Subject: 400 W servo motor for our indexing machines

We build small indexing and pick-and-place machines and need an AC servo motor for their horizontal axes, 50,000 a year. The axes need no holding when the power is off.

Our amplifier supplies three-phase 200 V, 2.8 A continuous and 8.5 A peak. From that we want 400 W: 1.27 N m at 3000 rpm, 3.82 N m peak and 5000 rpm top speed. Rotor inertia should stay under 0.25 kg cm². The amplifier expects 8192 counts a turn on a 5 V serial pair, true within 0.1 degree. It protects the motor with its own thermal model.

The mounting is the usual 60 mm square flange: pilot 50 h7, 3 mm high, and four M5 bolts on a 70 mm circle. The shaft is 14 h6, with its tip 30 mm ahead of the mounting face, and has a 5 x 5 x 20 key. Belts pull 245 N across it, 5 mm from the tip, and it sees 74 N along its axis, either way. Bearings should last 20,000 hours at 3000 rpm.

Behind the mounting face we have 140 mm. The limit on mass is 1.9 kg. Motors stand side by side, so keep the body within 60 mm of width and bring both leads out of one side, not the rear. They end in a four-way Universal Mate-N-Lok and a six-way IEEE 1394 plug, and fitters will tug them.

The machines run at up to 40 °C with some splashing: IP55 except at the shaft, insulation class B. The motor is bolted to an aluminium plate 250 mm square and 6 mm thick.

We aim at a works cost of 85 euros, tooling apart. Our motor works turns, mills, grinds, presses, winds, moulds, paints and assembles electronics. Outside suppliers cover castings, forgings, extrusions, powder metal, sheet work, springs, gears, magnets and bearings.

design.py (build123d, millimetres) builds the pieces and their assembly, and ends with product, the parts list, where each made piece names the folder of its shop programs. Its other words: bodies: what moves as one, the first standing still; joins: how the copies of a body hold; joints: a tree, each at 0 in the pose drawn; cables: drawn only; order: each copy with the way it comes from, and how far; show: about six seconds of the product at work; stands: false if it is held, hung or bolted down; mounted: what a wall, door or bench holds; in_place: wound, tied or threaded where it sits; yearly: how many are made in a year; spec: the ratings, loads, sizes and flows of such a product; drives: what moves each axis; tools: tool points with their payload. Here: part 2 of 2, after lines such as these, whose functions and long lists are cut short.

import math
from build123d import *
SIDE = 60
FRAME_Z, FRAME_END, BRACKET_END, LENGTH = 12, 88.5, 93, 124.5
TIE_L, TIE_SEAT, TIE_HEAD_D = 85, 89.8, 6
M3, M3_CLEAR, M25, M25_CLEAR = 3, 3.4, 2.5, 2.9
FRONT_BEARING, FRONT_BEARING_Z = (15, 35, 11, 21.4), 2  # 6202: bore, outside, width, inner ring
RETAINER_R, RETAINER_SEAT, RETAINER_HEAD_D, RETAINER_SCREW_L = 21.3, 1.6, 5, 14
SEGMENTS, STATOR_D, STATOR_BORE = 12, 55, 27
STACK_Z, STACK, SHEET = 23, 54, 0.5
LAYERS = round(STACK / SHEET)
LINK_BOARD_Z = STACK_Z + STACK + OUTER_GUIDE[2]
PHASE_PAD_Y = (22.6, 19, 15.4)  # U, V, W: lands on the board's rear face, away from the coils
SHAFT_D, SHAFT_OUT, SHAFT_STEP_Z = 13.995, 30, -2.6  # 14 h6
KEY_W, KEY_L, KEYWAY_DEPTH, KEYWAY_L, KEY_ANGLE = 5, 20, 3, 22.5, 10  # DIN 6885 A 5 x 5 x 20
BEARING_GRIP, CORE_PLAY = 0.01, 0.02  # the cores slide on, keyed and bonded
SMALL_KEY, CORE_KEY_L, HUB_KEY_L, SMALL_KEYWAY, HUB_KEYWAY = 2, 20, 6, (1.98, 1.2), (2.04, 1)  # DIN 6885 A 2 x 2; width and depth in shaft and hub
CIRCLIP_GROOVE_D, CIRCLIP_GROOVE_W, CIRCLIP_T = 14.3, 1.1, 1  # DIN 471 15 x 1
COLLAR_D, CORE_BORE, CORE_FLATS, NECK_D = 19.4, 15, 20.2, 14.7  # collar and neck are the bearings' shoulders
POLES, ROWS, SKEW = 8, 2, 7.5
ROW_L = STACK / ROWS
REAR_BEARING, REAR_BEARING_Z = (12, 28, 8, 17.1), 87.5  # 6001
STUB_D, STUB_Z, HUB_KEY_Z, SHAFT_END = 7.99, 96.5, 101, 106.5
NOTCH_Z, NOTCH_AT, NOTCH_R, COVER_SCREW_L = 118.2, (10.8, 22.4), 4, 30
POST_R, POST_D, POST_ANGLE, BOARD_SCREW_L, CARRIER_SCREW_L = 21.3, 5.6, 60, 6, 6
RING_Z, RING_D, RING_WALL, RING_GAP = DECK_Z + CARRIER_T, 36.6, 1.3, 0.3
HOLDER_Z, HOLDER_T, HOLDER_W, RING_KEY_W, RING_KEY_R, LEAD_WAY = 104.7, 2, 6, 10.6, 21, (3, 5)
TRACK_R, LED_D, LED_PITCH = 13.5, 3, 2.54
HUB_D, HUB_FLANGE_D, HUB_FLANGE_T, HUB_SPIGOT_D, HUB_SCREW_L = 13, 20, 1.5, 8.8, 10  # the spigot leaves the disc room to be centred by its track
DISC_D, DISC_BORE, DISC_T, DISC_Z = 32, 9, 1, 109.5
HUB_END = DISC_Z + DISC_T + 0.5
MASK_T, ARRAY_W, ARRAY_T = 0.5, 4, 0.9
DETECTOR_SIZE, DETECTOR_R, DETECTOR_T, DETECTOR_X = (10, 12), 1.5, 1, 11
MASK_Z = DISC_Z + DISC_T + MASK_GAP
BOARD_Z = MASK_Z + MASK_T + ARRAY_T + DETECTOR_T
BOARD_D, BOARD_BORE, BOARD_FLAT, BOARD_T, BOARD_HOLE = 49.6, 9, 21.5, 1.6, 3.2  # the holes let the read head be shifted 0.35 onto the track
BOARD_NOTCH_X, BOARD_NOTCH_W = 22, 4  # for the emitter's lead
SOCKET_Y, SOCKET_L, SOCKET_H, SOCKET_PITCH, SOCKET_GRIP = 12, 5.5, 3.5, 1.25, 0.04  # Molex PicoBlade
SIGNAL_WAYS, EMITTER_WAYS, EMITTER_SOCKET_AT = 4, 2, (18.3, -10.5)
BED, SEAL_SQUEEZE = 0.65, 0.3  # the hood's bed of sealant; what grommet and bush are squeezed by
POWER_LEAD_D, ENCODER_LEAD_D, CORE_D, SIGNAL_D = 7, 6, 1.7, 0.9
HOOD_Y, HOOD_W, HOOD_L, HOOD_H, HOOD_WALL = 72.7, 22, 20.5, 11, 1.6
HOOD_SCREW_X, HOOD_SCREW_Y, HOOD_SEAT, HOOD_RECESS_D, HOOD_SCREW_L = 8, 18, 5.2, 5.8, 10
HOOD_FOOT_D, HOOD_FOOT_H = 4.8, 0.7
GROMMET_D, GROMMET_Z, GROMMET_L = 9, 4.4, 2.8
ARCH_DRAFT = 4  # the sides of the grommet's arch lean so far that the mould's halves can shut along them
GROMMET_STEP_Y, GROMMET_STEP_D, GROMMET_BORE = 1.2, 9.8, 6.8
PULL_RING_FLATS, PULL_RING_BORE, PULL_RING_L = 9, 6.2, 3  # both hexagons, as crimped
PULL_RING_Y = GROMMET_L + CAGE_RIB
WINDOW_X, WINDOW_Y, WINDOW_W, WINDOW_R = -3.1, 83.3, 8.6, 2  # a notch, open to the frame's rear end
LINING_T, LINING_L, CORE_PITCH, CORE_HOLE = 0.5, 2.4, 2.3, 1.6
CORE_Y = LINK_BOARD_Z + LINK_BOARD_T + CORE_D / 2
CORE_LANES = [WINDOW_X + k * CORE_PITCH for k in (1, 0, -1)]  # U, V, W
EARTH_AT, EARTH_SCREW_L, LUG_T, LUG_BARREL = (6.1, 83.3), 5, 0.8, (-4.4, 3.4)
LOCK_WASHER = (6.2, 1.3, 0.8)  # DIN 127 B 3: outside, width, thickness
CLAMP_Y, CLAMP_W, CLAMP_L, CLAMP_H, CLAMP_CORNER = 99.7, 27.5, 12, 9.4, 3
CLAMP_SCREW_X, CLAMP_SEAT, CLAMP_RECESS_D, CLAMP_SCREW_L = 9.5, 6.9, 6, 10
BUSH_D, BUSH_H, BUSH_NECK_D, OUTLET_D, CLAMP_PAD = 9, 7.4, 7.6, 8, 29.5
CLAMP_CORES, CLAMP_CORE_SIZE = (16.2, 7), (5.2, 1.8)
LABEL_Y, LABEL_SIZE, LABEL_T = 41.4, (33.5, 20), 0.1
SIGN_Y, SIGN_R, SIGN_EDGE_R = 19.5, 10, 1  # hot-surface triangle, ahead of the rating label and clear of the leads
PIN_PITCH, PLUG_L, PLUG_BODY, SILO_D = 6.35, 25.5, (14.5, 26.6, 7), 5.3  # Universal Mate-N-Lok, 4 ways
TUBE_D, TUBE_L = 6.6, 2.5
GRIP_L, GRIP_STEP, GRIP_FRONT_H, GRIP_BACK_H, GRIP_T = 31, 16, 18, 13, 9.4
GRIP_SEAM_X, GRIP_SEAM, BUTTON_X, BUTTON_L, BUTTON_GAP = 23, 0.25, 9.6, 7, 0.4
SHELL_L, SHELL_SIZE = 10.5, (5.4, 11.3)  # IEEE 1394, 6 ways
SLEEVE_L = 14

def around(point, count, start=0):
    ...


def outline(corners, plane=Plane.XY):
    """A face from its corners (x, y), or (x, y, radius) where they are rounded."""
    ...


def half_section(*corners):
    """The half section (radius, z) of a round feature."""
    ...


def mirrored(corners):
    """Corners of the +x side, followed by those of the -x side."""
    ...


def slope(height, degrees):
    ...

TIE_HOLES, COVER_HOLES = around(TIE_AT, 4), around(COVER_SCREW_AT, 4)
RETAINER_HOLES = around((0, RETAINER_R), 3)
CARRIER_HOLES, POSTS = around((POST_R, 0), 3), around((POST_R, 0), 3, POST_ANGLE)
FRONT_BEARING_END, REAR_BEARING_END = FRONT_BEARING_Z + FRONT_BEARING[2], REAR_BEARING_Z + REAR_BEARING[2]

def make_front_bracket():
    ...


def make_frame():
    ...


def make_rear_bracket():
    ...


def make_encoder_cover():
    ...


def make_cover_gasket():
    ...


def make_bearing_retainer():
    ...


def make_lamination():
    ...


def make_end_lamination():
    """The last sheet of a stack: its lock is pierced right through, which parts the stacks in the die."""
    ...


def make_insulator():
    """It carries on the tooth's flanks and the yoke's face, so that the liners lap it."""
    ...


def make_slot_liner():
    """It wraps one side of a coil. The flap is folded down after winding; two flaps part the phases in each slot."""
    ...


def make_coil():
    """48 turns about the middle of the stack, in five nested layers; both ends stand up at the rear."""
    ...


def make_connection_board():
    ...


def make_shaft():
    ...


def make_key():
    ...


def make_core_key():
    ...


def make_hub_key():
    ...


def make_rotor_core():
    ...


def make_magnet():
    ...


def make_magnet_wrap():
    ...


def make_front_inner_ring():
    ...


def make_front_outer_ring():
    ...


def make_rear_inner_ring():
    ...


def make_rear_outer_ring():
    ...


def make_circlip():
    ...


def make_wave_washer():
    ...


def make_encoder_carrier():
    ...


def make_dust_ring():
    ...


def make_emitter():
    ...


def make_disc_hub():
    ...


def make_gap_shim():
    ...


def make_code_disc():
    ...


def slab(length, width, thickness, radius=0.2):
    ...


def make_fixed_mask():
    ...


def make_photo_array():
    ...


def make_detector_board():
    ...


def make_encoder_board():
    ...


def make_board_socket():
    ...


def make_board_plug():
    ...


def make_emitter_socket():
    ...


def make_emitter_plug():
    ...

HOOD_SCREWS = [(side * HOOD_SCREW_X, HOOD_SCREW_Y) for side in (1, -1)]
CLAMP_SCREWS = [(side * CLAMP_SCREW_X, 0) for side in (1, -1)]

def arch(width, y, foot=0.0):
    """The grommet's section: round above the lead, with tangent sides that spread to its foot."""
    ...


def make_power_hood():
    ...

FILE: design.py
def make_hood_sealant():
    """The bed of silicone that seals and bonds the hood's rim; a bead of it shows at the front and the sides."""
    room = HOOD_SCREW_Y - HOOD_FOOT_D / 2 - 1 - HOOD_WALL
    spread = SEAL_SQUEEZE + slope(GROMMET_Z, ARCH_DRAFT)  # of the grommet's foot
    with BuildPart() as bed:
        with BuildSketch():
            with Locations((0, HOOD_L / 2 - 0.25)):
                RectangleRounded(HOOD_W + 1, HOOD_L + 0.5, 1.5)
            with Locations((0, HOOD_WALL + room / 2)):
                RectangleRounded(HOOD_W - 2 * HOOD_WALL, room, 1, mode=Mode.SUBTRACT)
            with Locations((0, 0.2)):
                Rectangle(GROMMET_D + 2 * spread, HOOD_WALL, align=(Align.CENTER, Align.MIN), mode=Mode.SUBTRACT)
            with Locations((0, GROMMET_STEP_Y)):
                Rectangle(GROMMET_STEP_D + 2 * spread, HOOD_WALL, align=(Align.CENTER, Align.MIN), mode=Mode.SUBTRACT)
            with Locations(HOOD_SCREWS):
                Circle(HOOD_FOOT_D / 2 - 0.01, mode=Mode.SUBTRACT)
        extrude(amount=-BED)
    return bed.part


def make_power_grommet():
    """The hood's arch squeezes it on the frame and round the lead."""
    foot = -BED - SEAL_SQUEEZE
    with BuildPart() as grommet:
        extrude(arch(GROMMET_D + 2 * SEAL_SQUEEZE, 0.2, foot), amount=GROMMET_L - 0.2, dir=(0, 1, 0))
        extrude(arch(GROMMET_STEP_D + 2 * SEAL_SQUEEZE, GROMMET_STEP_Y, foot), amount=GROMMET_L - GROMMET_STEP_Y, dir=(0, 1, 0))  # shoulder behind the hood's wall
        with BuildSketch(Plane.XZ), Locations((0, GROMMET_Z)):
            Circle(GROMMET_BORE / 2)
        extrude(amount=-GROMMET_L, mode=Mode.SUBTRACT)
    return grommet.part


def make_pull_ring():  # crimped to a hexagon into the jacket; the hood's cage takes its pull, push and twist
    with BuildPart() as ring:
        with BuildSketch() as section:
            RegularPolygon(PULL_RING_FLATS / 2, 6, major_radius=False, rotation=30)
            RegularPolygon(PULL_RING_BORE / 2, 6, major_radius=False, rotation=30, mode=Mode.SUBTRACT)
            fillet(section.vertices(), 1.2)
        extrude(amount=PULL_RING_L)
    return ring.part


def make_window_bush():  # fills the frame's notch, and grips each phase wire ahead of its solder joint
    half, front, rear = (WINDOW_W + SEAL_SQUEEZE) / 2, WINDOW_Y - CORE_Y - SEAL_SQUEEZE / 2, FRAME_END - CORE_Y + SEAL_SQUEEZE / 2
    with BuildPart() as bush:
        extrude(outline(mirrored([(half, front, WINDOW_R), (half, rear, 0.5)])), amount=LINING_L, dir=(0, 0, -1))
        extrude(outline(mirrored([(half + 0.4, front - 0.4, WINDOW_R), (half + 0.4, CORE_D, 0.5)])), amount=LINING_T, dir=(0, 0, 1))  # flange
        with GridLocations(CORE_PITCH, 0, 3, 1):
            Hole(CORE_HOLE / 2)
    return bush.part


def clamp_corners():
    x, y, cut = CLAMP_W / 2, CLAMP_L / 2, CLAMP_CORNER
    return mirrored([(x - cut, -y, 1.5), (x, cut - y, 1.5), (x, y - cut, 1.5), (x - cut, y, 1.5)])


def make_lead_clamp():
    with BuildPart() as clamp:
        extrude(outline(clamp_corners()), amount=CLAMP_H, dir=(0, 0, 1), taper=1.5)
        fillet(clamp.faces().sort_by(Axis.Z)[-1].edges(), 0.4)
        revolve(half_section((0, 0), (BUSH_D / 2 + 0.3, 0), (BUSH_D / 2, BUSH_H - 0.7), (BUSH_NECK_D / 2, BUSH_H), (BUSH_NECK_D / 2 + 0.1, CLAMP_H), (0, CLAMP_H)), Axis.Z, mode=Mode.SUBTRACT)
        with BuildSketch(Plane.XY.offset(CLAMP_SEAT)), Locations(CLAMP_SCREWS):
            Circle(CLAMP_RECESS_D / 2 - 0.1)
        extrude(amount=CLAMP_H - CLAMP_SEAT, taper=-2, mode=Mode.SUBTRACT)
        with Locations(CLAMP_SCREWS):
            Hole(M25_CLEAR / 2)
        with BuildSketch(), GridLocations(*CLAMP_CORES, 2, 2):
            SlotOverall(*CLAMP_CORE_SIZE)
        extrude(amount=CLAMP_SEAT - 1, taper=1.5, mode=Mode.SUBTRACT)  # cored from below
    return clamp.part


def make_encoder_bush():
    """The clamp's cone squeezes it round the lead and onto the cover."""
    bush, neck = BUSH_D / 2 + SEAL_SQUEEZE, BUSH_NECK_D / 2
    with BuildPart() as seal:
        revolve(half_section((0, -SEAL_SQUEEZE), (bush + 0.3, -SEAL_SQUEEZE), (bush, BUSH_H - 0.7), (neck + 0.1, BUSH_H + 0.1), (neck, CLAMP_H - 0.5), (0, CLAMP_H - 0.5)), Axis.Z)
        Hole(ENCODER_LEAD_D / 2)
    return seal.part


def make_lock_washer():
    outside, width, thickness = LOCK_WASHER
    with BuildPart() as washer:
        with BuildSketch():
            Circle(outside / 2)
            Circle(outside / 2 - width, mode=Mode.SUBTRACT)
        extrude(amount=thickness)
        with Locations(Location((outside / 2, 0, thickness / 2), (30, 0, 0))):
            Box(outside / 2, 0.25, 4 * thickness, mode=Mode.SUBTRACT)  # the slanting split
    return washer.part


def make_earth_lug():  # its barrel stands up beside the screw, in line with the earth core
    (x, z), ring, barrel, length = LUG_BARREL, 2.75, 1.3, 3.2
    with BuildPart() as lug:
        with BuildSketch():
            Circle(ring)
            Rectangle(-x - barrel + LUG_T, length, align=(Align.MAX, Align.CENTER))
            Circle(1.6, mode=Mode.SUBTRACT)
        extrude(amount=LUG_T)
        with BuildSketch(Plane.XZ):
            with Locations((x + barrel, 0)):
                Rectangle(LUG_T, z - 0.3, align=(Align.MAX, Align.MIN))
            with Locations((x, z)):
                Circle(barrel)
                Circle(CORE_D / 2, mode=Mode.SUBTRACT)
        extrude(amount=length / 2, both=True)  # crimp barrel
    return lug.part


def make_rating_label():
    return slab(*LABEL_SIZE, LABEL_T, 1.5)


def make_heat_sign():
    with BuildPart() as sign:
        extrude(outline([(*corner, SIGN_EDGE_R) for corner in around((0, SIGN_R), 3)]), amount=LABEL_T, dir=(0, 0, 1))
    return sign.part


# ================================================================ plugs
PINS = [(k - 1.5) * PIN_PITCH for k in range(4)]


def make_power_plug():
    length, width, height = PLUG_BODY
    with BuildPart() as plug:
        with BuildSketch(Plane.YZ.offset(TUBE_L)):
            RectangleRounded(width, height, 1)
        extrude(amount=length - TUBE_L)
        with BuildSketch(Plane.YZ), Locations([(y, 0) for y in PINS]):  # a tube for each wire
            Circle(TUBE_D / 2)
        extrude(amount=TUBE_L)
        with BuildSketch(Plane.YZ), Locations([(y, 0) for y in PINS]):  # a silo for each pin
            RectangleRounded(SILO_D, SILO_D, 2)
        extrude(amount=PLUG_L)
        for side in (1, -1):  # latches: thumb pad, root and barb
            edge = width / 2
            corners = [(10, edge - 0.5), (12, edge - 0.5), (12, edge + 1), (PLUG_L - 3, edge + 0.6), (PLUG_L - 3, edge - 0.2), (PLUG_L, edge + 0.8), (PLUG_L, edge + 2),
                       (12, edge + 2.6), (5, edge + 3.8), (3, edge + 3.8), (3, edge + 2.2), (10, edge + 1.1)]
            extrude(outline([(x, side * y) for x, y in corners]), amount=2.4, both=True)
        with Locations((TUBE_L + 1.5, 0, height / 2)):
            Box(1.2, 5, 1)  # rib that marks the top
        with BuildSketch(Plane.YZ), Locations([(y, 0) for y in PINS]):
            Circle(2.4)
        extrude(amount=6, mode=Mode.SUBTRACT)
        with BuildSketch(Plane.YZ.offset(PLUG_L)), Locations([(y, 0) for y in PINS]):
            Circle(1.9)
        extrude(amount=-10, mode=Mode.SUBTRACT)
        with BuildSketch(Plane.YZ), Locations([(y, 0) for y in PINS]):
            Circle(1.5)
        extrude(amount=PLUG_L, mode=Mode.SUBTRACT)
    return plug.part


def make_power_pin():
    with BuildPart() as pin:
        revolve(outline([(5, 0), (5, 1.5), (15, 1.5), (15.5, 1.07), (PLUG_L - 1, 1.07, 1), (PLUG_L - 1, 0)]), Axis.X)
    return pin.part


def make_plug_hood():
    front, back = GRIP_FRONT_H / 2, GRIP_BACK_H / 2
    side = [(0, back), (GRIP_STEP - 2.5, back), (GRIP_STEP, front), (GRIP_L, front)]
    with BuildPart() as hood:
        extrude(outline([*side, *[(x, -z) for x, z in reversed(side)]], Plane.XZ), amount=GRIP_T / 2, both=True)
        fillet(hood.edges().filter_by(Axis.X), 0.6)
        with Locations((GRIP_SEAM_X, GRIP_T / 2, 0), (GRIP_SEAM_X, -GRIP_T / 2, 0)):
            Box(GRIP_SEAM, 2 * GRIP_SEAM, GRIP_FRONT_H, mode=Mode.SUBTRACT)  # seam between cap and sleeve
        for way in (1, -1):
            with Locations((BUTTON_X, 0, way * back)):
                Box(BUTTON_L + 2 * BUTTON_GAP, GRIP_T - 2.4 + 2 * BUTTON_GAP, 1.6, mode=Mode.SUBTRACT)  # gap round the button
            with Locations((BUTTON_X, 0, way * (back + 0.3))):
                Box(BUTTON_L, GRIP_T - 2.4, 2.6)  # latch button
            with Locations((BUTTON_X, 0, way * (back + 1.7))), GridLocations(1.4, 0, 5, 1):
                Box(0.7, GRIP_T - 2.4, 0.6)  # its ribs
            with Locations((GRIP_L + 2, 0, way * (SHELL_SIZE[1] / 2 + 1.3))):
                Box(4.5, 3.8, 2)  # its hook
                with Locations((0.25, 0, way)):
                    Box(4, 1.2, 0.6, mode=Mode.SUBTRACT)  # and the hook's groove
            with Locations((3, 0, way * back), (GRIP_SEAM_X, 0, way * front)):
                Box(1.6, 5.5, 0.8, mode=Mode.SUBTRACT)  # windows of the halves' catches
        with BuildSketch(Plane.YZ):
            Circle(ENCODER_LEAD_D / 2)
        extrude(amount=6, mode=Mode.SUBTRACT)
    return hood.part


def shell_section(x, inset):
    y, z = SHELL_SIZE[0] / 2 - inset, SHELL_SIZE[1] / 2 - inset
    return outline(mirrored([(y - 1.4, -z, 0.5), (y, 1.6 - z, 0.5), (y, z, 0.5)]), Plane.YZ.offset(x))


def make_plug_shell():
    with BuildPart() as shell:
        extrude(shell_section(GRIP_L, 0), amount=SHELL_L - 1, dir=(1, 0, 0))
        extrude(shell_section(GRIP_L, 0.35), amount=SHELL_L, dir=(1, 0, 0), mode=Mode.SUBTRACT)
        for side in (1, -1):  # a crease by the hood, and the dimple that the socket's spring drops into
            with BuildSketch(Plane.XZ.offset(side * SHELL_SIZE[0] / 2)):
                with Locations((GRIP_L + 1.5, 0.5)):
                    SlotOverall(7, 1, rotation=90)
                with Locations((GRIP_L + SHELL_L / 2, 0)):
                    SlotOverall(3, 1.6, rotation=90)
            extrude(amount=-side * 0.2, mode=Mode.SUBTRACT)
    return shell.part


def make_plug_insert():
    tip = GRIP_L + SHELL_L
    with BuildPart() as insert:
        extrude(shell_section(GRIP_L, 0.35), amount=SHELL_L, dir=(1, 0, 0))
        extrude(shell_section(tip - 1, 0), amount=1, dir=(1, 0, 0))
        with BuildSketch(Plane.YZ.offset(tip)):
            Rectangle(1.8, 7.6)
            with GridLocations(2.4, 2, 2, 3):
                Rectangle(1, 0.9)  # six contacts
        extrude(amount=-6, mode=Mode.SUBTRACT)
    return insert.part


def make_lead_sleeve():
    jacket, cores = POWER_LEAD_D / 2, 2.1
    with BuildPart() as sleeve:
        revolve(outline([(0, jacket), (0, jacket + 0.5), (6, jacket + 0.5, 1), (7.5, cores + 0.6, 1), (SLEEVE_L, cores + 0.5), (SLEEVE_L, cores), (7.2, cores), (5.8, jacket)]), Axis.X)
    return sleeve.part


# ================================================================ screws
def cap_screw(d, length):
    """ISO 4762."""
    head, key = {M25: (4.5, 2), M3: (5.5, 2.5)}[d]
    with BuildPart() as screw:
        revolve(half_section((0, -length), (0.38 * d, -length), (d / 2, 0.12 * d - length), (d / 2, 0), (head / 2, 0), (head / 2, d, 0.3), (0, d)), Axis.Z)
        with BuildSketch(Plane.XY.offset(d)):
            RegularPolygon(key / 2, 6, major_radius=False)
        extrude(amount=-0.55 * d, mode=Mode.SUBTRACT)
    return screw.part


def pan_screw(d, length):
    """ISO 7045."""
    head, height = {M25: (5, 2.1), M3: (5.6, 2.4)}[d]
    with BuildPart() as screw:
        revolve(half_section((0, -length), (0.38 * d, -length), (d / 2, 0.12 * d - length), (d / 2, 0), (head / 2, 0), (head / 2, height, 0.55 * height), (0, height)), Axis.Z)
        with BuildSketch(Plane.XY.offset(height)):
            Rectangle(d, d / 4)
            Rectangle(d / 4, d)
        extrude(amount=-0.55 * height, mode=Mode.SUBTRACT)
    return screw.part


# ================================================================ places
MOTOR = Plane((0, 0, SIDE / 2), x_dir=(-1, 0, 0), z_dir=(0, 1, 0)).location
ROTOR = MOTOR * Rot(Z=KEY_ANGLE)
HOOD = Pos(0, HOOD_Y, SIDE + BED)
EARTH = Pos(*EARTH_AT, SIDE)
CLAMP = Pos(0, CLAMP_Y, SIDE / 2 + CLAMP_PAD)
SOCKET = MOTOR * Pos(0, SOCKET_Y, BOARD_Z + BOARD_T)
EMITTER_SOCKET = MOTOR * Pos(*EMITTER_SOCKET_AT, BOARD_Z + BOARD_T)
POWER_PLUG = Pos(-128.9, -73.4, 6.3) * Rot(Z=193) * Rot(Y=4) * Rot(X=-9)
ENCODER_PLUG = Pos(-71.8, -74.7, 9.7) * Rot(Z=-71) * Rot(X=10)
SLEEVE = Pos(-82.3, -69.9, 17.5) * Rot(Z=208) * Rot(Y=4)
SEGMENT_PLACES = [MOTOR * Rot(Z=360 * k / SEGMENTS) for k in range(SEGMENTS)]
STACK_MIDDLE = Pos(0, 0, STACK_Z + STACK / 2)
ENDS = (Rot(), Rot(Y=180))
ROW_PLACES = [ROTOR * STACK_MIDDLE * end * Pos(0, 0, -ROW_L) for end in ENDS]
MAGNET_PLACES = [place * Rot(Z=SKEW / 2 + 360 * k / POLES) for place in ROW_PLACES for k in range(POLES)]


def on_axis(z):
    return MOTOR * Pos(0, 0, z)


def in_keyway(d, depth, z):
    return ROTOR * Pos(0, depth - d / 2, z) * Rot(X=90) * Rot(Z=90)


if __name__ == "__main__":
    lamination, insulator, liner, coil = make_lamination(), make_insulator(), make_slot_liner(), make_coil()
    end_lamination = make_end_lamination()
    core, magnet, pin = make_rotor_core(), make_magnet(), make_power_pin()
    assembly = Compound(children=[
        MOTOR * make_frame(),  # Frame-1
        MOTOR * make_front_bracket(),  # Front bracket-1
        MOTOR * make_rear_bracket(),  # Rear bracket-1
        MOTOR * make_encoder_cover(),  # Encoder cover-1
        on_axis(BRACKET_END) * make_cover_gasket(),  # Cover gasket-1
        *[on_axis(TIE_SEAT) * Pos(at) * cap_screw(M3, TIE_L) for at in TIE_HOLES],  # Tie screw
        *[on_axis(NOTCH_Z) * Pos(at) * pan_screw(M3, COVER_SCREW_L) for at in COVER_HOLES],  # Cover screw
        *[place * Pos(0, 0, STACK_Z + k * SHEET) * lamination for place in SEGMENT_PLACES for k in range(LAYERS - 1)],  # Lamination
        *[place * Pos(0, 0, STACK_Z + STACK - SHEET) * end_lamination for place in SEGMENT_PLACES],  # End lamination
        *[place * STACK_MIDDLE * end * Pos(0, 0, STACK / 2) * insulator for place in SEGMENT_PLACES for end in ENDS],  # Insulator
        *[place * STACK_MIDDLE * end * liner for place in SEGMENT_PLACES for end in ENDS],  # Slot liner
        *[place * STACK_MIDDLE * coil for place in SEGMENT_PLACES],  # Coil
        on_axis(LINK_BOARD_Z) * make_connection_board(),  # Connection board-1
        ROTOR * make_shaft(),  # Shaft-1
        in_keyway(SHAFT_D, KEYWAY_DEPTH, KEYWAY_L - SHAFT_OUT - KEY_L / 2) * make_key(),  # Key-1
        in_keyway(CORE_BORE - CORE_PLAY, SMALL_KEYWAY[1], STACK_Z + STACK / 2) * make_core_key(),  # Core key-1
        in_keyway(STUB_D, SMALL_KEYWAY[1], HUB_KEY_Z) * make_hub_key(),  # Hub key-1
        *[place * core for place in ROW_PLACES],  # Rotor core
        *[place * magnet for place in MAGNET_PLACES],  # Magnet
        on_axis(STACK_Z) * make_magnet_wrap(),  # Magnet wrap-1
        on_axis(FRONT_BEARING_Z) * make_front_inner_ring(),  # Front inner ring-1
        on_axis(FRONT_BEARING_Z) * make_front_outer_ring(),  # Front outer ring-1
        on_axis(FRONT_BEARING_Z - CIRCLIP_T) * make_circlip(),  # Circlip-1
        on_axis(FRONT_BEARING_END) * make_bearing_retainer(),  # Bearing retainer-1
        *[on_axis(RETAINER_SEAT) * Pos(at) * Rot(X=180) * cap_screw(M25, RETAINER_SCREW_L) for at in RETAINER_HOLES],  # Retainer screw
        on_axis(REAR_BEARING_Z) * make_rear_inner_ring(),  # Rear inner ring-1
        on_axis(REAR_BEARING_Z) * make_rear_outer_ring(),  # Rear outer ring-1
        on_axis(REAR_BEARING_END) * make_wave_washer(),  # Wave washer-1
        MOTOR * make_encoder_carrier(),  # Encoder carrier-1
        *[on_axis(RING_Z) * Pos(at) * pan_screw(M25, CARRIER_SCREW_L) for at in CARRIER_HOLES],  # Carrier screw
        MOTOR * make_dust_ring(),  # Dust ring-1
        MOTOR * Pos(TRACK_R, 0, HOLDER_Z - 1) * make_emitter(),  # Emitter-1
        on_axis(STUB_Z) * make_gap_shim(),  # Gap shim-1
        ROTOR * make_disc_hub(),  # Disc hub-1
        on_axis(DISC_Z) * make_code_disc(),  # Code disc-1
        on_axis(HUB_END) * cap_screw(M3, HUB_SCREW_L),  # Hub screw-1
        on_axis(BOARD_Z) * make_encoder_board(),  # Encoder board-1
        *[on_axis(BOARD_Z + BOARD_T) * Pos(at) * pan_screw(M25, BOARD_SCREW_L) for at in POSTS],  # Board screw
        MOTOR * Pos(DETECTOR_X, 0, BOARD_Z) * Rot(X=180) * make_detector_board(),  # Detector board-1
        MOTOR * Pos(TRACK_R, 0, MASK_Z + MASK_T) * make_photo_array(),  # Photo array-1
        MOTOR * Pos(TRACK_R, 0, MASK_Z) * make_fixed_mask(),  # Fixed mask-1
        SOCKET * make_board_socket(),  # Board socket-1
        SOCKET * make_board_plug(),  # Board plug-1
        EMITTER_SOCKET * make_emitter_socket(),  # Emitter socket-1
        EMITTER_SOCKET * make_emitter_plug(),  # Emitter plug-1
        Pos(WINDOW_X, CORE_Y, SIDE) * make_window_bush(),  # Window bush-1
        EARTH * make_earth_lug(),  # Earth lug-1
        EARTH * Pos(0, 0, LUG_T) * make_lock_washer(),  # Lock washer-1
        EARTH * Pos(0, 0, LUG_T + LOCK_WASHER[2]) * pan_screw(M3, EARTH_SCREW_L),  # Earth screw-1
        HOOD * make_power_grommet(),  # Power grommet-1
        HOOD * Pos(0, PULL_RING_Y, GROMMET_Z) * Rot(X=-90) * make_pull_ring(),  # Pull ring-1
        HOOD * make_hood_sealant(),  # Hood sealant-1
        HOOD * make_power_hood(),  # Power hood-1
        *[HOOD * Pos(*at, HOOD_SEAT) * pan_screw(M25, HOOD_SCREW_L) for at in HOOD_SCREWS],  # Hood screw
        CLAMP * make_encoder_bush(),  # Encoder bush-1
        CLAMP * make_lead_clamp(),  # Lead clamp-1
        *[CLAMP * Pos(*at, CLAMP_SEAT) * pan_screw(M25, CLAMP_SCREW_L) for at in CLAMP_SCREWS],  # Clamp screw
        Pos(0, LABEL_Y, SIDE) * make_rating_label(),  # Rating label-1
        Pos(0, SIGN_Y, SIDE) * make_heat_sign(),  # Heat sign-1
        SLEEVE * make_lead_sleeve(),  # Lead sleeve-1
        POWER_PLUG * make_power_plug(),  # Power plug-1
        *[POWER_PLUG * Pos(0, y, 0) * pin for y in PINS],  # Power pin
        ENCODER_PLUG * make_plug_hood(),  # Plug hood-1
        ENCODER_PLUG * make_plug_shell(),  # Plug shell-1
        ENCODER_PLUG * make_plug_insert(),  # Plug insert-1
    ])


# ================================================================ product
def spot(place, *point):
    return (place * Pos(*point)).position


def cable(d, finish, points, start=None, end=None, straight=False):
    """A cable on the fixed body through these points; start and end are its directions there, and its last leg may be straight."""
    points = [Vector(p) for p in points]
    legs = [(b - a).normalized() for a, b in zip(points, points[1:])]
    ways = [Vector(start) if start else legs[0], *(a + b for a, b in zip(legs, legs[1:])), Vector(end) if end else legs[-1]]
    if straight:
        ways[-2] = legs[-1]
    return {"d": d, "finish": finish, "through": [["stator", [round(v, 2) for v in p], [round(v, 3) for v in w.normalized()]] for p, w in zip(points, ways)]}


def heading(place):
    return tuple(place.x_axis.direction)


def copies(name, count, first=1):
    return [f"{name}-{k}" for k in range(first, first + count)]


def put(names, way, travel):
    return {"put": [names] if isinstance(names, str) else names, "from": list(way), "travel": travel}


def made(folder, material, finish, **more):
    return {"folder": folder, "material": material, "finish": finish, **more}


def bought(name, material, finish, grams, **more):
    return {"bought": name, "material": material, "finish": finish, "grams": grams, **more}


FRONT, REAR, UP, DOWN = (0, -1, 0), (0, 1, 0), (0, 0, 1), (0, 0, -1)
KEY_WAY = tuple(-ROTOR.y_axis.direction)
JACKET_END = spot(HOOD, 0, PULL_RING_Y + PULL_RING_L, GROMMET_Z)
POWER_LEAD = [JACKET_END, spot(HOOD, 0, -1, GROMMET_Z), (-3, 60, 66), (-9, 53, 68), (-19, 44, 69), (-28, 34, 67), (-42, 11, 55), (-57, -12, 39), (-67, -38, 25), (-68, -49, 21),
              (-66.5, -58.5, 19), (-73.5, -66, 18), spot(SLEEVE, 0, 0, 0), spot(SLEEVE, 5.5, 0, 0)]
ENCODER_LEAD = [spot(CLAMP, 0, 0, -3), spot(CLAMP, 0, 0, CLAMP_H - 1), (-3, 97.5, 74), (-10, 93, 77.5), (-22, 86, 81), (-35, 81, 83), (-52, 80, 84), (-70, 81, 84), (-85, 77, 82), (-96, 69, 79),
                (-109, 42, 70), (-119, 17, 57), (-113, -8, 40), (-99, -36.5, 20), (-87.5, -52.5, 12), (-77.5, -66, 9.8), spot(ENCODER_PLUG, 0, 0, 0), spot(ENCODER_PLUG, 6, 0, 0)]
CORE_FINISHES = ("red plastic", "white plastic", "blue plastic", "#6fae3a plastic")  # U, V, W, earth
CORE_PLACES = ((0.85, -0.85), (-0.85, -0.85), (0.85, 0.85), (-0.85, 0.85))
CORE_BOWS = ((-113, -79, 11.5), (-114, -77, 12), (-113, -76.5, 14.5), (-119, -72, 12.5))
SIGNAL_FINISHES = ("red plastic", "black plastic", "#8fc4ee plastic", "white plastic")  # 5 V, 0 V, PS, /PS


def loose_cores():
    """From the jacket's end in the sleeve to the power plug's pins."""
    return [cable(CORE_D, finish, [spot(SLEEVE, 5.5, *at), spot(SLEEVE, SLEEVE_L, *at), bow, spot(POWER_PLUG, 0, y, 0), spot(POWER_PLUG, 5, y, 0)], heading(SLEEVE), heading(POWER_PLUG))
            for finish, at, bow, y in zip(CORE_FINISHES, CORE_PLACES, CORE_BOWS, PINS[::-1])]


def inner_cores():
    """From the jacket's end under the hood: the phases in one bow down through the bush and flat along the board to their lands, the earth straight into its lug."""
    runs = [cable(CORE_D, finish, [JACKET_END + Vector(at), (x, CORE_Y, SIDE - LINING_L / 4), (x, CORE_Y, SIDE / 2 + y)], REAR, DOWN, straight=True)
            for finish, at, x, y in zip(CORE_FINISHES, ((0.9, 0, 1.2), (-1.2, 0, 1.2), (-1.6, 0, -0.6)), CORE_LANES, PHASE_PAD_Y)]
    barrel = spot(EARTH, LUG_BARREL[0], 0, LUG_BARREL[1])
    return [*runs, cable(CORE_D, CORE_FINISHES[3], [JACKET_END + Vector(1.5, 0, -1.5), barrel], REAR, REAR)]


def signal_cores():
    """From the jacket's end in the cover, past the board's flat, into the board plug; then the emitter's lead, through the board's notch into its own plug."""
    runs, level = [], BOARD_Z + BOARD_T + SOCKET_H / 2
    for k, finish in enumerate(SIGNAL_FINISHES):
        x = (1.5 - k) * SOCKET_PITCH  # the socket's pin 1, 5 V, lies toward +x
        points = [(x, CLAMP_PAD - 2.3, CLAMP_Y), (x, 24.6, CLAMP_Y + 3), (x, 24, BOARD_Z - 1), (x, 20.5, level), (x, SOCKET_Y + SOCKET_L, level)]
        runs.append(cable(SIGNAL_D, finish, [spot(MOTOR, *p) for p in points], DOWN, DOWN))
    for side, finish in zip((1, -1), SIGNAL_FINISHES):
        y, (x, mouth), way = side * 0.5, EMITTER_SOCKET_AT, BOARD_NOTCH_X + 1.6
        points = [(TRACK_R, side * LED_PITCH / 2, HOLDER_Z - 3.5), (RING_D / 2, y, HOLDER_Z - 3.5), (way, y, HOLDER_Z + 1), (way, y, BOARD_Z), (way - 2, y - 0.6, level + 0.3),
                  (x - side * SOCKET_PITCH / 2, mouth + SOCKET_L, level)]
        runs.append(cable(0.6, finish, [spot(MOTOR, *p) for p in points], end=DOWN))
    return runs


def sheets(k):
    return [*copies("Lamination", LAYERS - 1, k * (LAYERS - 1) + 1), f"End lamination-{k + 1}"]


def segment_steps(k):
    """Stack, insulate and wind one segment."""
    return {"group": f"segment {k + 1}", "steps": [
        *[put(sheet, REAR, 1) for sheet in sheets(k)],
        *[put(name, way, 5) for name, way in zip(copies("Insulator", 2, 2 * k + 1), (REAR, FRONT))],
        *[put(name, tuple((SEGMENT_PLACES[k] * end).x_axis.direction), 5) for name, end in zip(copies("Slot liner", 2, 2 * k + 1), ENDS)],
        {"put": [f"Coil-{k + 1}"], "in_place": "wound"}]}


def segment_joins(k):
    stack, next_stack = sheets(k), sheets((k + 1) % SEGMENTS)
    return [*[[a, b, "press"] for a, b in zip(stack, stack[1:])],  # the interlocking pegs
            [stack[LAYERS // 2], next_stack[LAYERS // 2], "weld"],  # a laser seam, 0.3 deep at 3 J/mm, along the outer groove between two segments; one pair of sheets is named
            [stack[0], "Frame-1", "glue"],  # the frame's shrink fit on the whole ring holds every sheet, and the varnish only adds to it
            [f"Insulator-{2 * k + 1}", stack[-1], "press"], [f"Insulator-{2 * k + 2}", stack[0], "press"],
            *[[name, f"Coil-{k + 1}", "glue"] for name in copies("Slot liner", 2, 2 * k + 1)],  # the impregnating varnish
            [f"Coil-{k + 1}", "Connection board-1", "solder"]]


MAGNETS = copies("Magnet", POLES * ROWS)
POWER_PLUG_NAME, ENCODER_PLUG_NAME = "Universal Mate-N-Lok plug, 4 ways with pins, 600 V 15 A", "IEEE 1394 latching cable plug, 6 ways, screened"
product = {
    "name": "AC servo motor, 400 W, 200 V, 60 mm flange",
    "yearly": 50000,
    "pieces": {
        "Frame": made("frame", "aluminium 6063-T6", "#2b2a30 paint"),

        "Front bracket": made("front_bracket", "aluminium A380", "#2b2a30 paint"),  # the mounting face and pilot are masked and stay bright
        "Rear bracket": made("rear_bracket", "aluminium A380", "#2b2a30 paint"),
        "Encoder cover": made("encoder_cover", "aluminium A380", "#2b2a30 paint"),
        "Cover gasket": made("cover_gasket", "rubber NBR", "black rubber"),
        "Lamination": made("lamination", "electrical steel M400-50A", "steel"),
        "End lamination": made("end_lamination", "electrical steel M400-50A", "steel"),
        "Insulator": made("insulator", "PBT-GF30 V0", "#e8e2cf plastic"),
        "Slot liner": made("slot_liner", "PET", "white plastic"),
        "Coil": made("coil", "copper", "copper", flexible=True),  # soft enamelled wire, spun onto its tooth by a winder
        "Connection board": made("connection_board", "FR4", "green"),
        "Shaft": made("shaft", "steel C45", "bright steel"),
        "Rotor core": made("rotor_core", "sintered steel", "steel"),
        "Bearing retainer": made("bearing_retainer", "structural steel S355", "zinc steel"),
        "Encoder carrier": made("encoder_carrier", "aluminium A380", "aluminium"),
        "Dust ring": made("dust_ring", "PBT-GF30", "black plastic"),
        "Disc hub": made("disc_hub", "aluminium 6061-T6", "aluminium"),
        "Encoder board": made("encoder_board", "FR4", "green"),
        "Detector board": made("detector_board", "FR4", "green"),
        "Power hood": made("power_hood", "PBT-GF30 V0", "#2b2a30 plastic"),
        "Power grommet": made("power_grommet", "rubber NBR", "black rubber"),
        "Window bush": made("window_bush", "rubber NBR", "black rubber"),
        "Lead clamp": made("lead_clamp", "PBT-GF30", "#2b2a30 plastic"),
        "Encoder bush": made("encoder_bush", "rubber NBR", "black rubber"),
        "Magnet": bought("neodymium loaf magnet N48SH 7.6 x 2.8 x 27, unmagnetised", "neodymium", "nickel", 3.85),
        "Magnet wrap": bought("glass-fibre banding tape with epoxy, 0.2 thick", "glass fibre", "#c9c08a plastic", 1.6),
        "Key": bought("parallel key DIN6885 A 5 x 5 x 20, steel C45", "steel C45", "bright steel", 3.71),
        "Core key": bought("parallel key DIN6885 A 2 x 2 x 20, steel C45", "steel C45", "bright steel", 0.6),
        "Hub key": bought("parallel key DIN6885 A 2 x 2 x 6, steel C45", "steel C45", "bright steel", 0.17),
        "Gap shim": bought("ground shim ring 8.1 x 12, graded from 0.2 to 1.4 in steps of 0.05", "steel", "bright steel", 0.39),
        # Both bearings are shielded, and of clearance class C3 for their m5 seats: 6202-2Z/C3 and 6001-2Z/C3.
        "Front inner ring": {"bought": "BEARING 6202"},
        "Front outer ring": {"bought": "BEARING 6202"},
        "Rear inner ring": {"bought": "BEARING 6001"},
        "Rear outer ring": {"bought": "BEARING 6001"},
        "Circlip": bought("shaft circlip DIN 471 15 x 1, groove 14.3 x 1.1", "spring steel", "blackened spring steel", 0.718),
        "Wave washer": bought("wave spring washer for bearing 6001, 27.6 x 21 x 0.3, 2.5 free, 43 N at 1.4", "spring steel", "bright steel", 0.593, flexible=True),
        "Code disc": bought("encoder disc, chrome on glass, 32 x 9 x 1, 2048 lines with index and pole tracks", "glass", "chrome", 1.9),
        "Fixed mask": bought("encoder mask, chrome on glass, 4 x 4 x 0.5", "glass", "clear", 0.02),
        "Photo array": bought("encoder photodiode array with paired outputs and light monitor, 3.3 V, to 125 C, optical DFN 4 x 4", "epoxy", "black plastic", 0.04),
        "Emitter": bought("infrared point-source LED 3 mm, 850 nm, collimated within 1 degree, 1.5 V 20 mA 0.03 W, to 125 C", "epoxy", "clear", 0.1),
        "Board socket": bought("PicoBlade header 53048, 4 ways, 1 A", "PA6", "#e9963c plastic", 0.15),
        "Board plug": bought("PicoBlade housing 51021, 4 ways, 1 A", "PA6", "white plastic", 0.1),
        "Emitter socket": bought("PicoBlade header 53048, 2 ways, 1 A", "PA6", "#e9963c plastic", 0.09),
        "Emitter plug": bought("PicoBlade housing 51021, 2 ways, 1 A", "PA6", "white plastic", 0.06),
        "Earth lug": bought("bare crimp flag terminal M3, barrel bent up, 0.5 mm2", "copper", "tin", 0.3),
        "Lock washer": bought("spring lock washer M3, DIN 127 B, 3.1 x 6.2 x 0.8", "spring steel", "zinc steel", 0.114),
        "Pull ring": bought("crimp ring for 7 mm cable, 3 long, crimped to a hexagon of 9", "aluminium", "aluminium", 0.29),
        "Hood sealant": bought("neutral-cure RTV silicone adhesive sealant", "silicone", "#2b2a30 rubber", 0.15),
        "Rating label": bought("self-adhesive polyester label 33.5 x 20", "PET", "white plastic", 0.1),
        "Heat sign": bought("self-adhesive polyester hot-surface sign, ISO 7010 W017, 16 x 14", "PET", "#f2c500 plastic", 0.02),
        "Lead sleeve": bought("heat-shrink tube 9.5 x 14", "polyolefin rubber", "#2b2a30 rubber", 0.2),
        "Power plug": bought(POWER_PLUG_NAME, "PA6", "#f6ecdc plastic", 3.2),
        "Power pin": bought(POWER_PLUG_NAME, "brass", "tin", 0.4),
        "Plug hood": bought(ENCODER_PLUG_NAME, "PBT", "#b9b9c2 plastic", 5),
        "Plug shell": bought(ENCODER_PLUG_NAME, "steel", "nickel", 0.8),
        "Plug insert": bought(ENCODER_PLUG_NAME, "PBT", "black plastic", 0.7),
        # Every screw but the earth's takes medium threadlocker. M3: 0.8 N m; M2.5: 0.3 N m, on plastic 0.15 N m.
        "Tie screw": bought(f"socket head tie screw M3 x {TIE_L}, 8.8", "steel", "blackened steel", 5.1,
                            threads=[{"male": True, "d": M3, "pitch": 0.5, "from": [0, 0, 18 - TIE_L], "to": [0, 0, -TIE_L]}]),
        "Cover screw": {"bought": f"ISO7045 M3x{COVER_SCREW_L}", "finish": "blackened steel"},
        "Retainer screw": {"bought": f"ISO4762 M2.5x{RETAINER_SCREW_L}", "finish": "blackened steel"},
        "Carrier screw": {"bought": f"ISO7045 M2.5x{CARRIER_SCREW_L}"},
        "Hub screw": {"bought": f"ISO4762 M3x{HUB_SCREW_L}"},
        "Board screw": {"bought": f"ISO7045 M2.5x{BOARD_SCREW_L}"},
        "Earth screw": {"bought": f"ISO7045 M3x{EARTH_SCREW_L}"},
        "Hood screw": {"bought": f"ISO7045 M2.5x{HOOD_SCREW_L}", "finish": "blackened steel"},
        "Clamp screw": {"bought": f"ISO7045 M2.5x{CLAMP_SCREW_L}", "finish": "blackened steel"},
    },
    "bodies": {
        "stator": ["Frame-1"],
        "rotor": ["Shaft-1", "Key-1", "Core key-1", "Hub key-1", "Gap shim-1", *copies("Rotor core", ROWS), *MAGNETS, "Magnet wrap-1", "Front inner ring-1", "Rear inner ring-1", "Circlip-1", "Disc hub-1", "Code disc-1", "Hub screw-1"],
    },
    "joins": [
        *[join for k in range(SEGMENTS) for join in segment_joins(k)],
        *[[name, "Shaft-1", "press"] for name in ("Key-1", "Core key-1", "Hub key-1", "Front inner ring-1", "Rear inner ring-1")],
        *[[name, "Shaft-1", "glue"] for name in copies("Rotor core", ROWS)],  # retaining compound; the key carries the torque and sets the skew
        *[[name, f"Rotor core-{k // POLES + 1}", "glue"] for k, name in enumerate(MAGNETS)],
        *[["Magnet wrap-1", name, "glue"] for name in MAGNETS],
        ["Circlip-1", "Shaft-1", "snap"],
        ["Code disc-1", "Disc hub-1", "glue"],
        ["Emitter-1", "Dust ring-1", "glue"],
        ["Dust ring-1", "Encoder carrier-1", "glue"],
        ["Window bush-1", "Frame-1", "glue"],  # set in the hood's silicone; the rear bracket shuts the notch on it
        *[["Hood sealant-1", name, "glue"] for name in ("Frame-1", "Power hood-1")],
        ["Detector board-1", "Encoder board-1", "solder"],
        ["Photo array-1", "Detector board-1", "solder"],
        ["Fixed mask-1", "Photo array-1", "glue"],
        *[[f"{name} socket-1", "Encoder board-1", "solder"] for name in ("Board", "Emitter")],
        *[[f"{name} plug-1", f"{name} socket-1", "press"] for name in ("Board", "Emitter")],
        ["Rating label-1", "Frame-1", "glue"],
        ["Heat sign-1", "Frame-1", "glue"],
    ],
    "joints": [{"name": "shaft", "type": "hinge", "on": "stator", "moves": "rotor", "at": [0, FRONT_BEARING_Z + FRONT_BEARING[2] / 2, SIDE / 2], "axis": list(FRONT)}],
    # 192 turns a phase. With the magnets at 100 C, the skew and the iron's saturation: 1.37 N m at 2.8 A and 3.92 N m at 8.5 A, less 0.03 of drag. Cold: 162 V at 5000 rpm.
    "drives": [{"joint": "shaft", "by": ["Coil-1", "Magnet-1"], "rated": 1.27, "peak": 3.82, "speed": 30000, "brake": False}],
    "tools": [{"on": "Shaft-1", "at": [0, 5 - SHAFT_OUT, SIDE / 2], "payload_kg": 25}],
    # Rail 1: 200 V three-phase from the servo amplifier, 2.8 A, 8.5 A peak. Power plug 1 U, 2 V, 3 W -> power lead, 4 x 0.5 mm2 -> connection board -> 4 coils a phase, in star.
    #         Power plug 4 -> earth core -> lug on the bare frame.
    # Rail 2: 5 V, 0.1 A from the amplifier. Encoder plug 1, 2 -> encoder lead -> board plug -> encoder board -> 3.3 V for its chips and the detector board; emitter plug -> emitter.
    #         The position goes back on the pair at plug 5, 6; the screen ends on the shell.
    # There is no brake or fan. Fuses, overload protection, the stop button and its contactor are in the cabinet, with the amplifier.
    "cables": [
        cable(POWER_LEAD_D, "#2b2a30 rubber", POWER_LEAD, FRONT, heading(SLEEVE)),
        cable(ENCODER_LEAD_D, "#37353c rubber", ENCODER_LEAD, UP, heading(ENCODER_PLUG)),
        *loose_cores(), *inner_cores(), *signal_cores(),
    ],
    "order": [
        *[segment_steps(k) for k in range(SEGMENTS)],
        # The ring is closed on a mandrel and welded. The board comes with the power lead's three phases soldered on.
        {"group": "stator core", "steps": [*[put(f"@segment {k + 1}", REAR, 70) for k in range(SEGMENTS)], put("Connection board-1", REAR, 5)]},
        {"group": "rotor", "steps": [
            {"put": ["Shaft-1"]},
            put("Core key-1", KEY_WAY, 5),
            *[put(name, REAR, 90) for name in copies("Rotor core", ROWS)],
            *[put(name, tuple(place.y_axis.direction), 5) for name, place in zip(MAGNETS, MAGNET_PLACES)],  # unmagnetised, flush with the cores' ends
            {"put": ["Magnet wrap-1"], "in_place": "wound"},  # then balanced to G2.5 by drilling the shaft's collar and neck, and magnetised, clocked by the output keyway
            put(["Front inner ring-1", "Front outer ring-1"], FRONT, 45),
            put("Circlip-1", FRONT, 35),
            put("Front bracket-1", FRONT, 50),
            put("Bearing retainer-1", REAR, 95),  # over the magnets, in sight, until its pegs drop in
            put(copies("Retainer screw", 3), FRONT, 20)]},
        {"group": "rear end", "steps": [{"put": ["Rear bracket-1"]}, put("Wave washer-1", FRONT, 15)]},  # the seat centres the washer, and grease keeps it there
        {"group": "read head", "steps": [
            {"put": ["Encoder board-1"]}, put("Detector board-1", FRONT, 5), put("Photo array-1", FRONT, 5),  # both are reflowed on paste
            put(["Board socket-1", "Emitter socket-1"], REAR, 5), put("Fixed mask-1", FRONT, 5)]},
        {"group": "light source", "steps": [{"put": ["Dust ring-1"]}, put("Emitter-1", FRONT, 12)]},
        {"put": ["Frame-1"]},
        # The frame at 200 C has 0.14 of room. The mandrel's blade in a slot and the frame's square clock the two, and the phase wires enter the notch.
        put("@stator core", REAR, 80),  # winding, board and solder joints are then varnished
        put("Window bush-1", UP, 8),  # it comes threaded on the phase wires
        put("Earth lug-1", UP, 5),
        put("Lock washer-1", UP, 5),
        put("Earth screw-1", UP, 10),
        put("@rotor", FRONT, 100),  # in a guiding jig; both brackets' spigots take liquid sealant
        put(["Rear inner ring-1", "Rear outer ring-1"], REAR, 25),
        put("@rear end", REAR, 25),
        put(copies("Tie screw", 4), REAR, 95),
        put("Power grommet-1", UP, 12),  # grommet and ring come threaded on the lead
        put("Pull ring-1", UP, 12),
        {"put": ["Hood sealant-1"], "in_place": "poured"},
        put("Power hood-1", UP, 15),
        put(copies("Hood screw", 2), UP, 20),
        put("Encoder carrier-1", REAR, 15),
        put(copies("Carrier screw", 3), REAR, 25),
        put("@light source", REAR, 20),
        put("Gap shim-1", REAR, 20),  # picked by gauging posts to shoulder, board to mask, the hub and the disc
        put("Hub key-1", KEY_WAY, 3),
        put("Disc hub-1", REAR, 20),
        put("Hub screw-1", REAR, 15),
        # The disc goes on with its chrome toward the mask and its index in line with the output keyway. With the shaft turning in its own bearings,
        # its track is centred within 0.005 under a camera; then the glue is cured by ultraviolet light through the glass.
        put("Code disc-1", REAR, 10),
        put("@read head", REAR, 10),
        put("Emitter plug-1", UP, 5),
        put("Board plug-1", UP, 10),
        # With the shaft turning, the read head is shifted until A and B on its test pads are strongest and a quarter line apart; then it is screwed down and locked.
        put(copies("Board screw", 3), REAR, 12),
        # Phasing: direct current from U to V and W pulls the rotor to its electrical zero, and the angle from there to index and pole tracks is written to the encoder's memory.
        put("Cover gasket-1", REAR, 30),
        put("Encoder cover-1", REAR, 30),
        put(copies("Cover screw", 4), REAR, 40),
        put("Encoder bush-1", UP, 10),  # bush and clamp slide down the lead
        put("Lead clamp-1", UP, 12),
        put(copies("Clamp screw", 2), UP, 20),
        put("Rating label-1", UP, 5),
        put("Heat sign-1", UP, 5),
        put("Key-1", KEY_WAY, 8),
        put("Lead sleeve-1", heading(SLEEVE), 15),
        put(["Power plug-1", *copies("Power pin", 4)], heading(POWER_PLUG), 15),
        put(["Plug hood-1", "Plug shell-1", "Plug insert-1"], heading(ENCODER_PLUG), 15),
    ],
    "show": [
        {"move": {"shaft": 90}, "seconds": 0.6},
        {"move": {"shaft": 180}, "seconds": 0.6},
        {"move": {"shaft": 360}, "seconds": 0.8},
        {"move": {"shaft": 1440}, "seconds": 2, "steady": True},
        {"move": {"shaft": 0}, "seconds": 2},
    ],
    "spec": {
        "grams": 1700, "volts": 200, "watts": 400, "ip": 55,  # the mass includes leads and varnish; IP55 holds except at the shaft
        "mates": [["Front bracket-1", "PCD 70"]],
        "loads": [{"on": "Shaft-1", "newtons": 245, "way": list(DOWN), "at": [0, 5 - SHAFT_OUT, SIDE / 2]}, {"on": "Shaft-1", "newtons": 74, "way": list(REAR), "at": [0, -SHAFT_OUT, SIDE / 2]},
                  {"joint": "shaft", "newton_metres": 3.82}],
    },
    "stands": False,
    "mounted": ["Front bracket-1"],
}
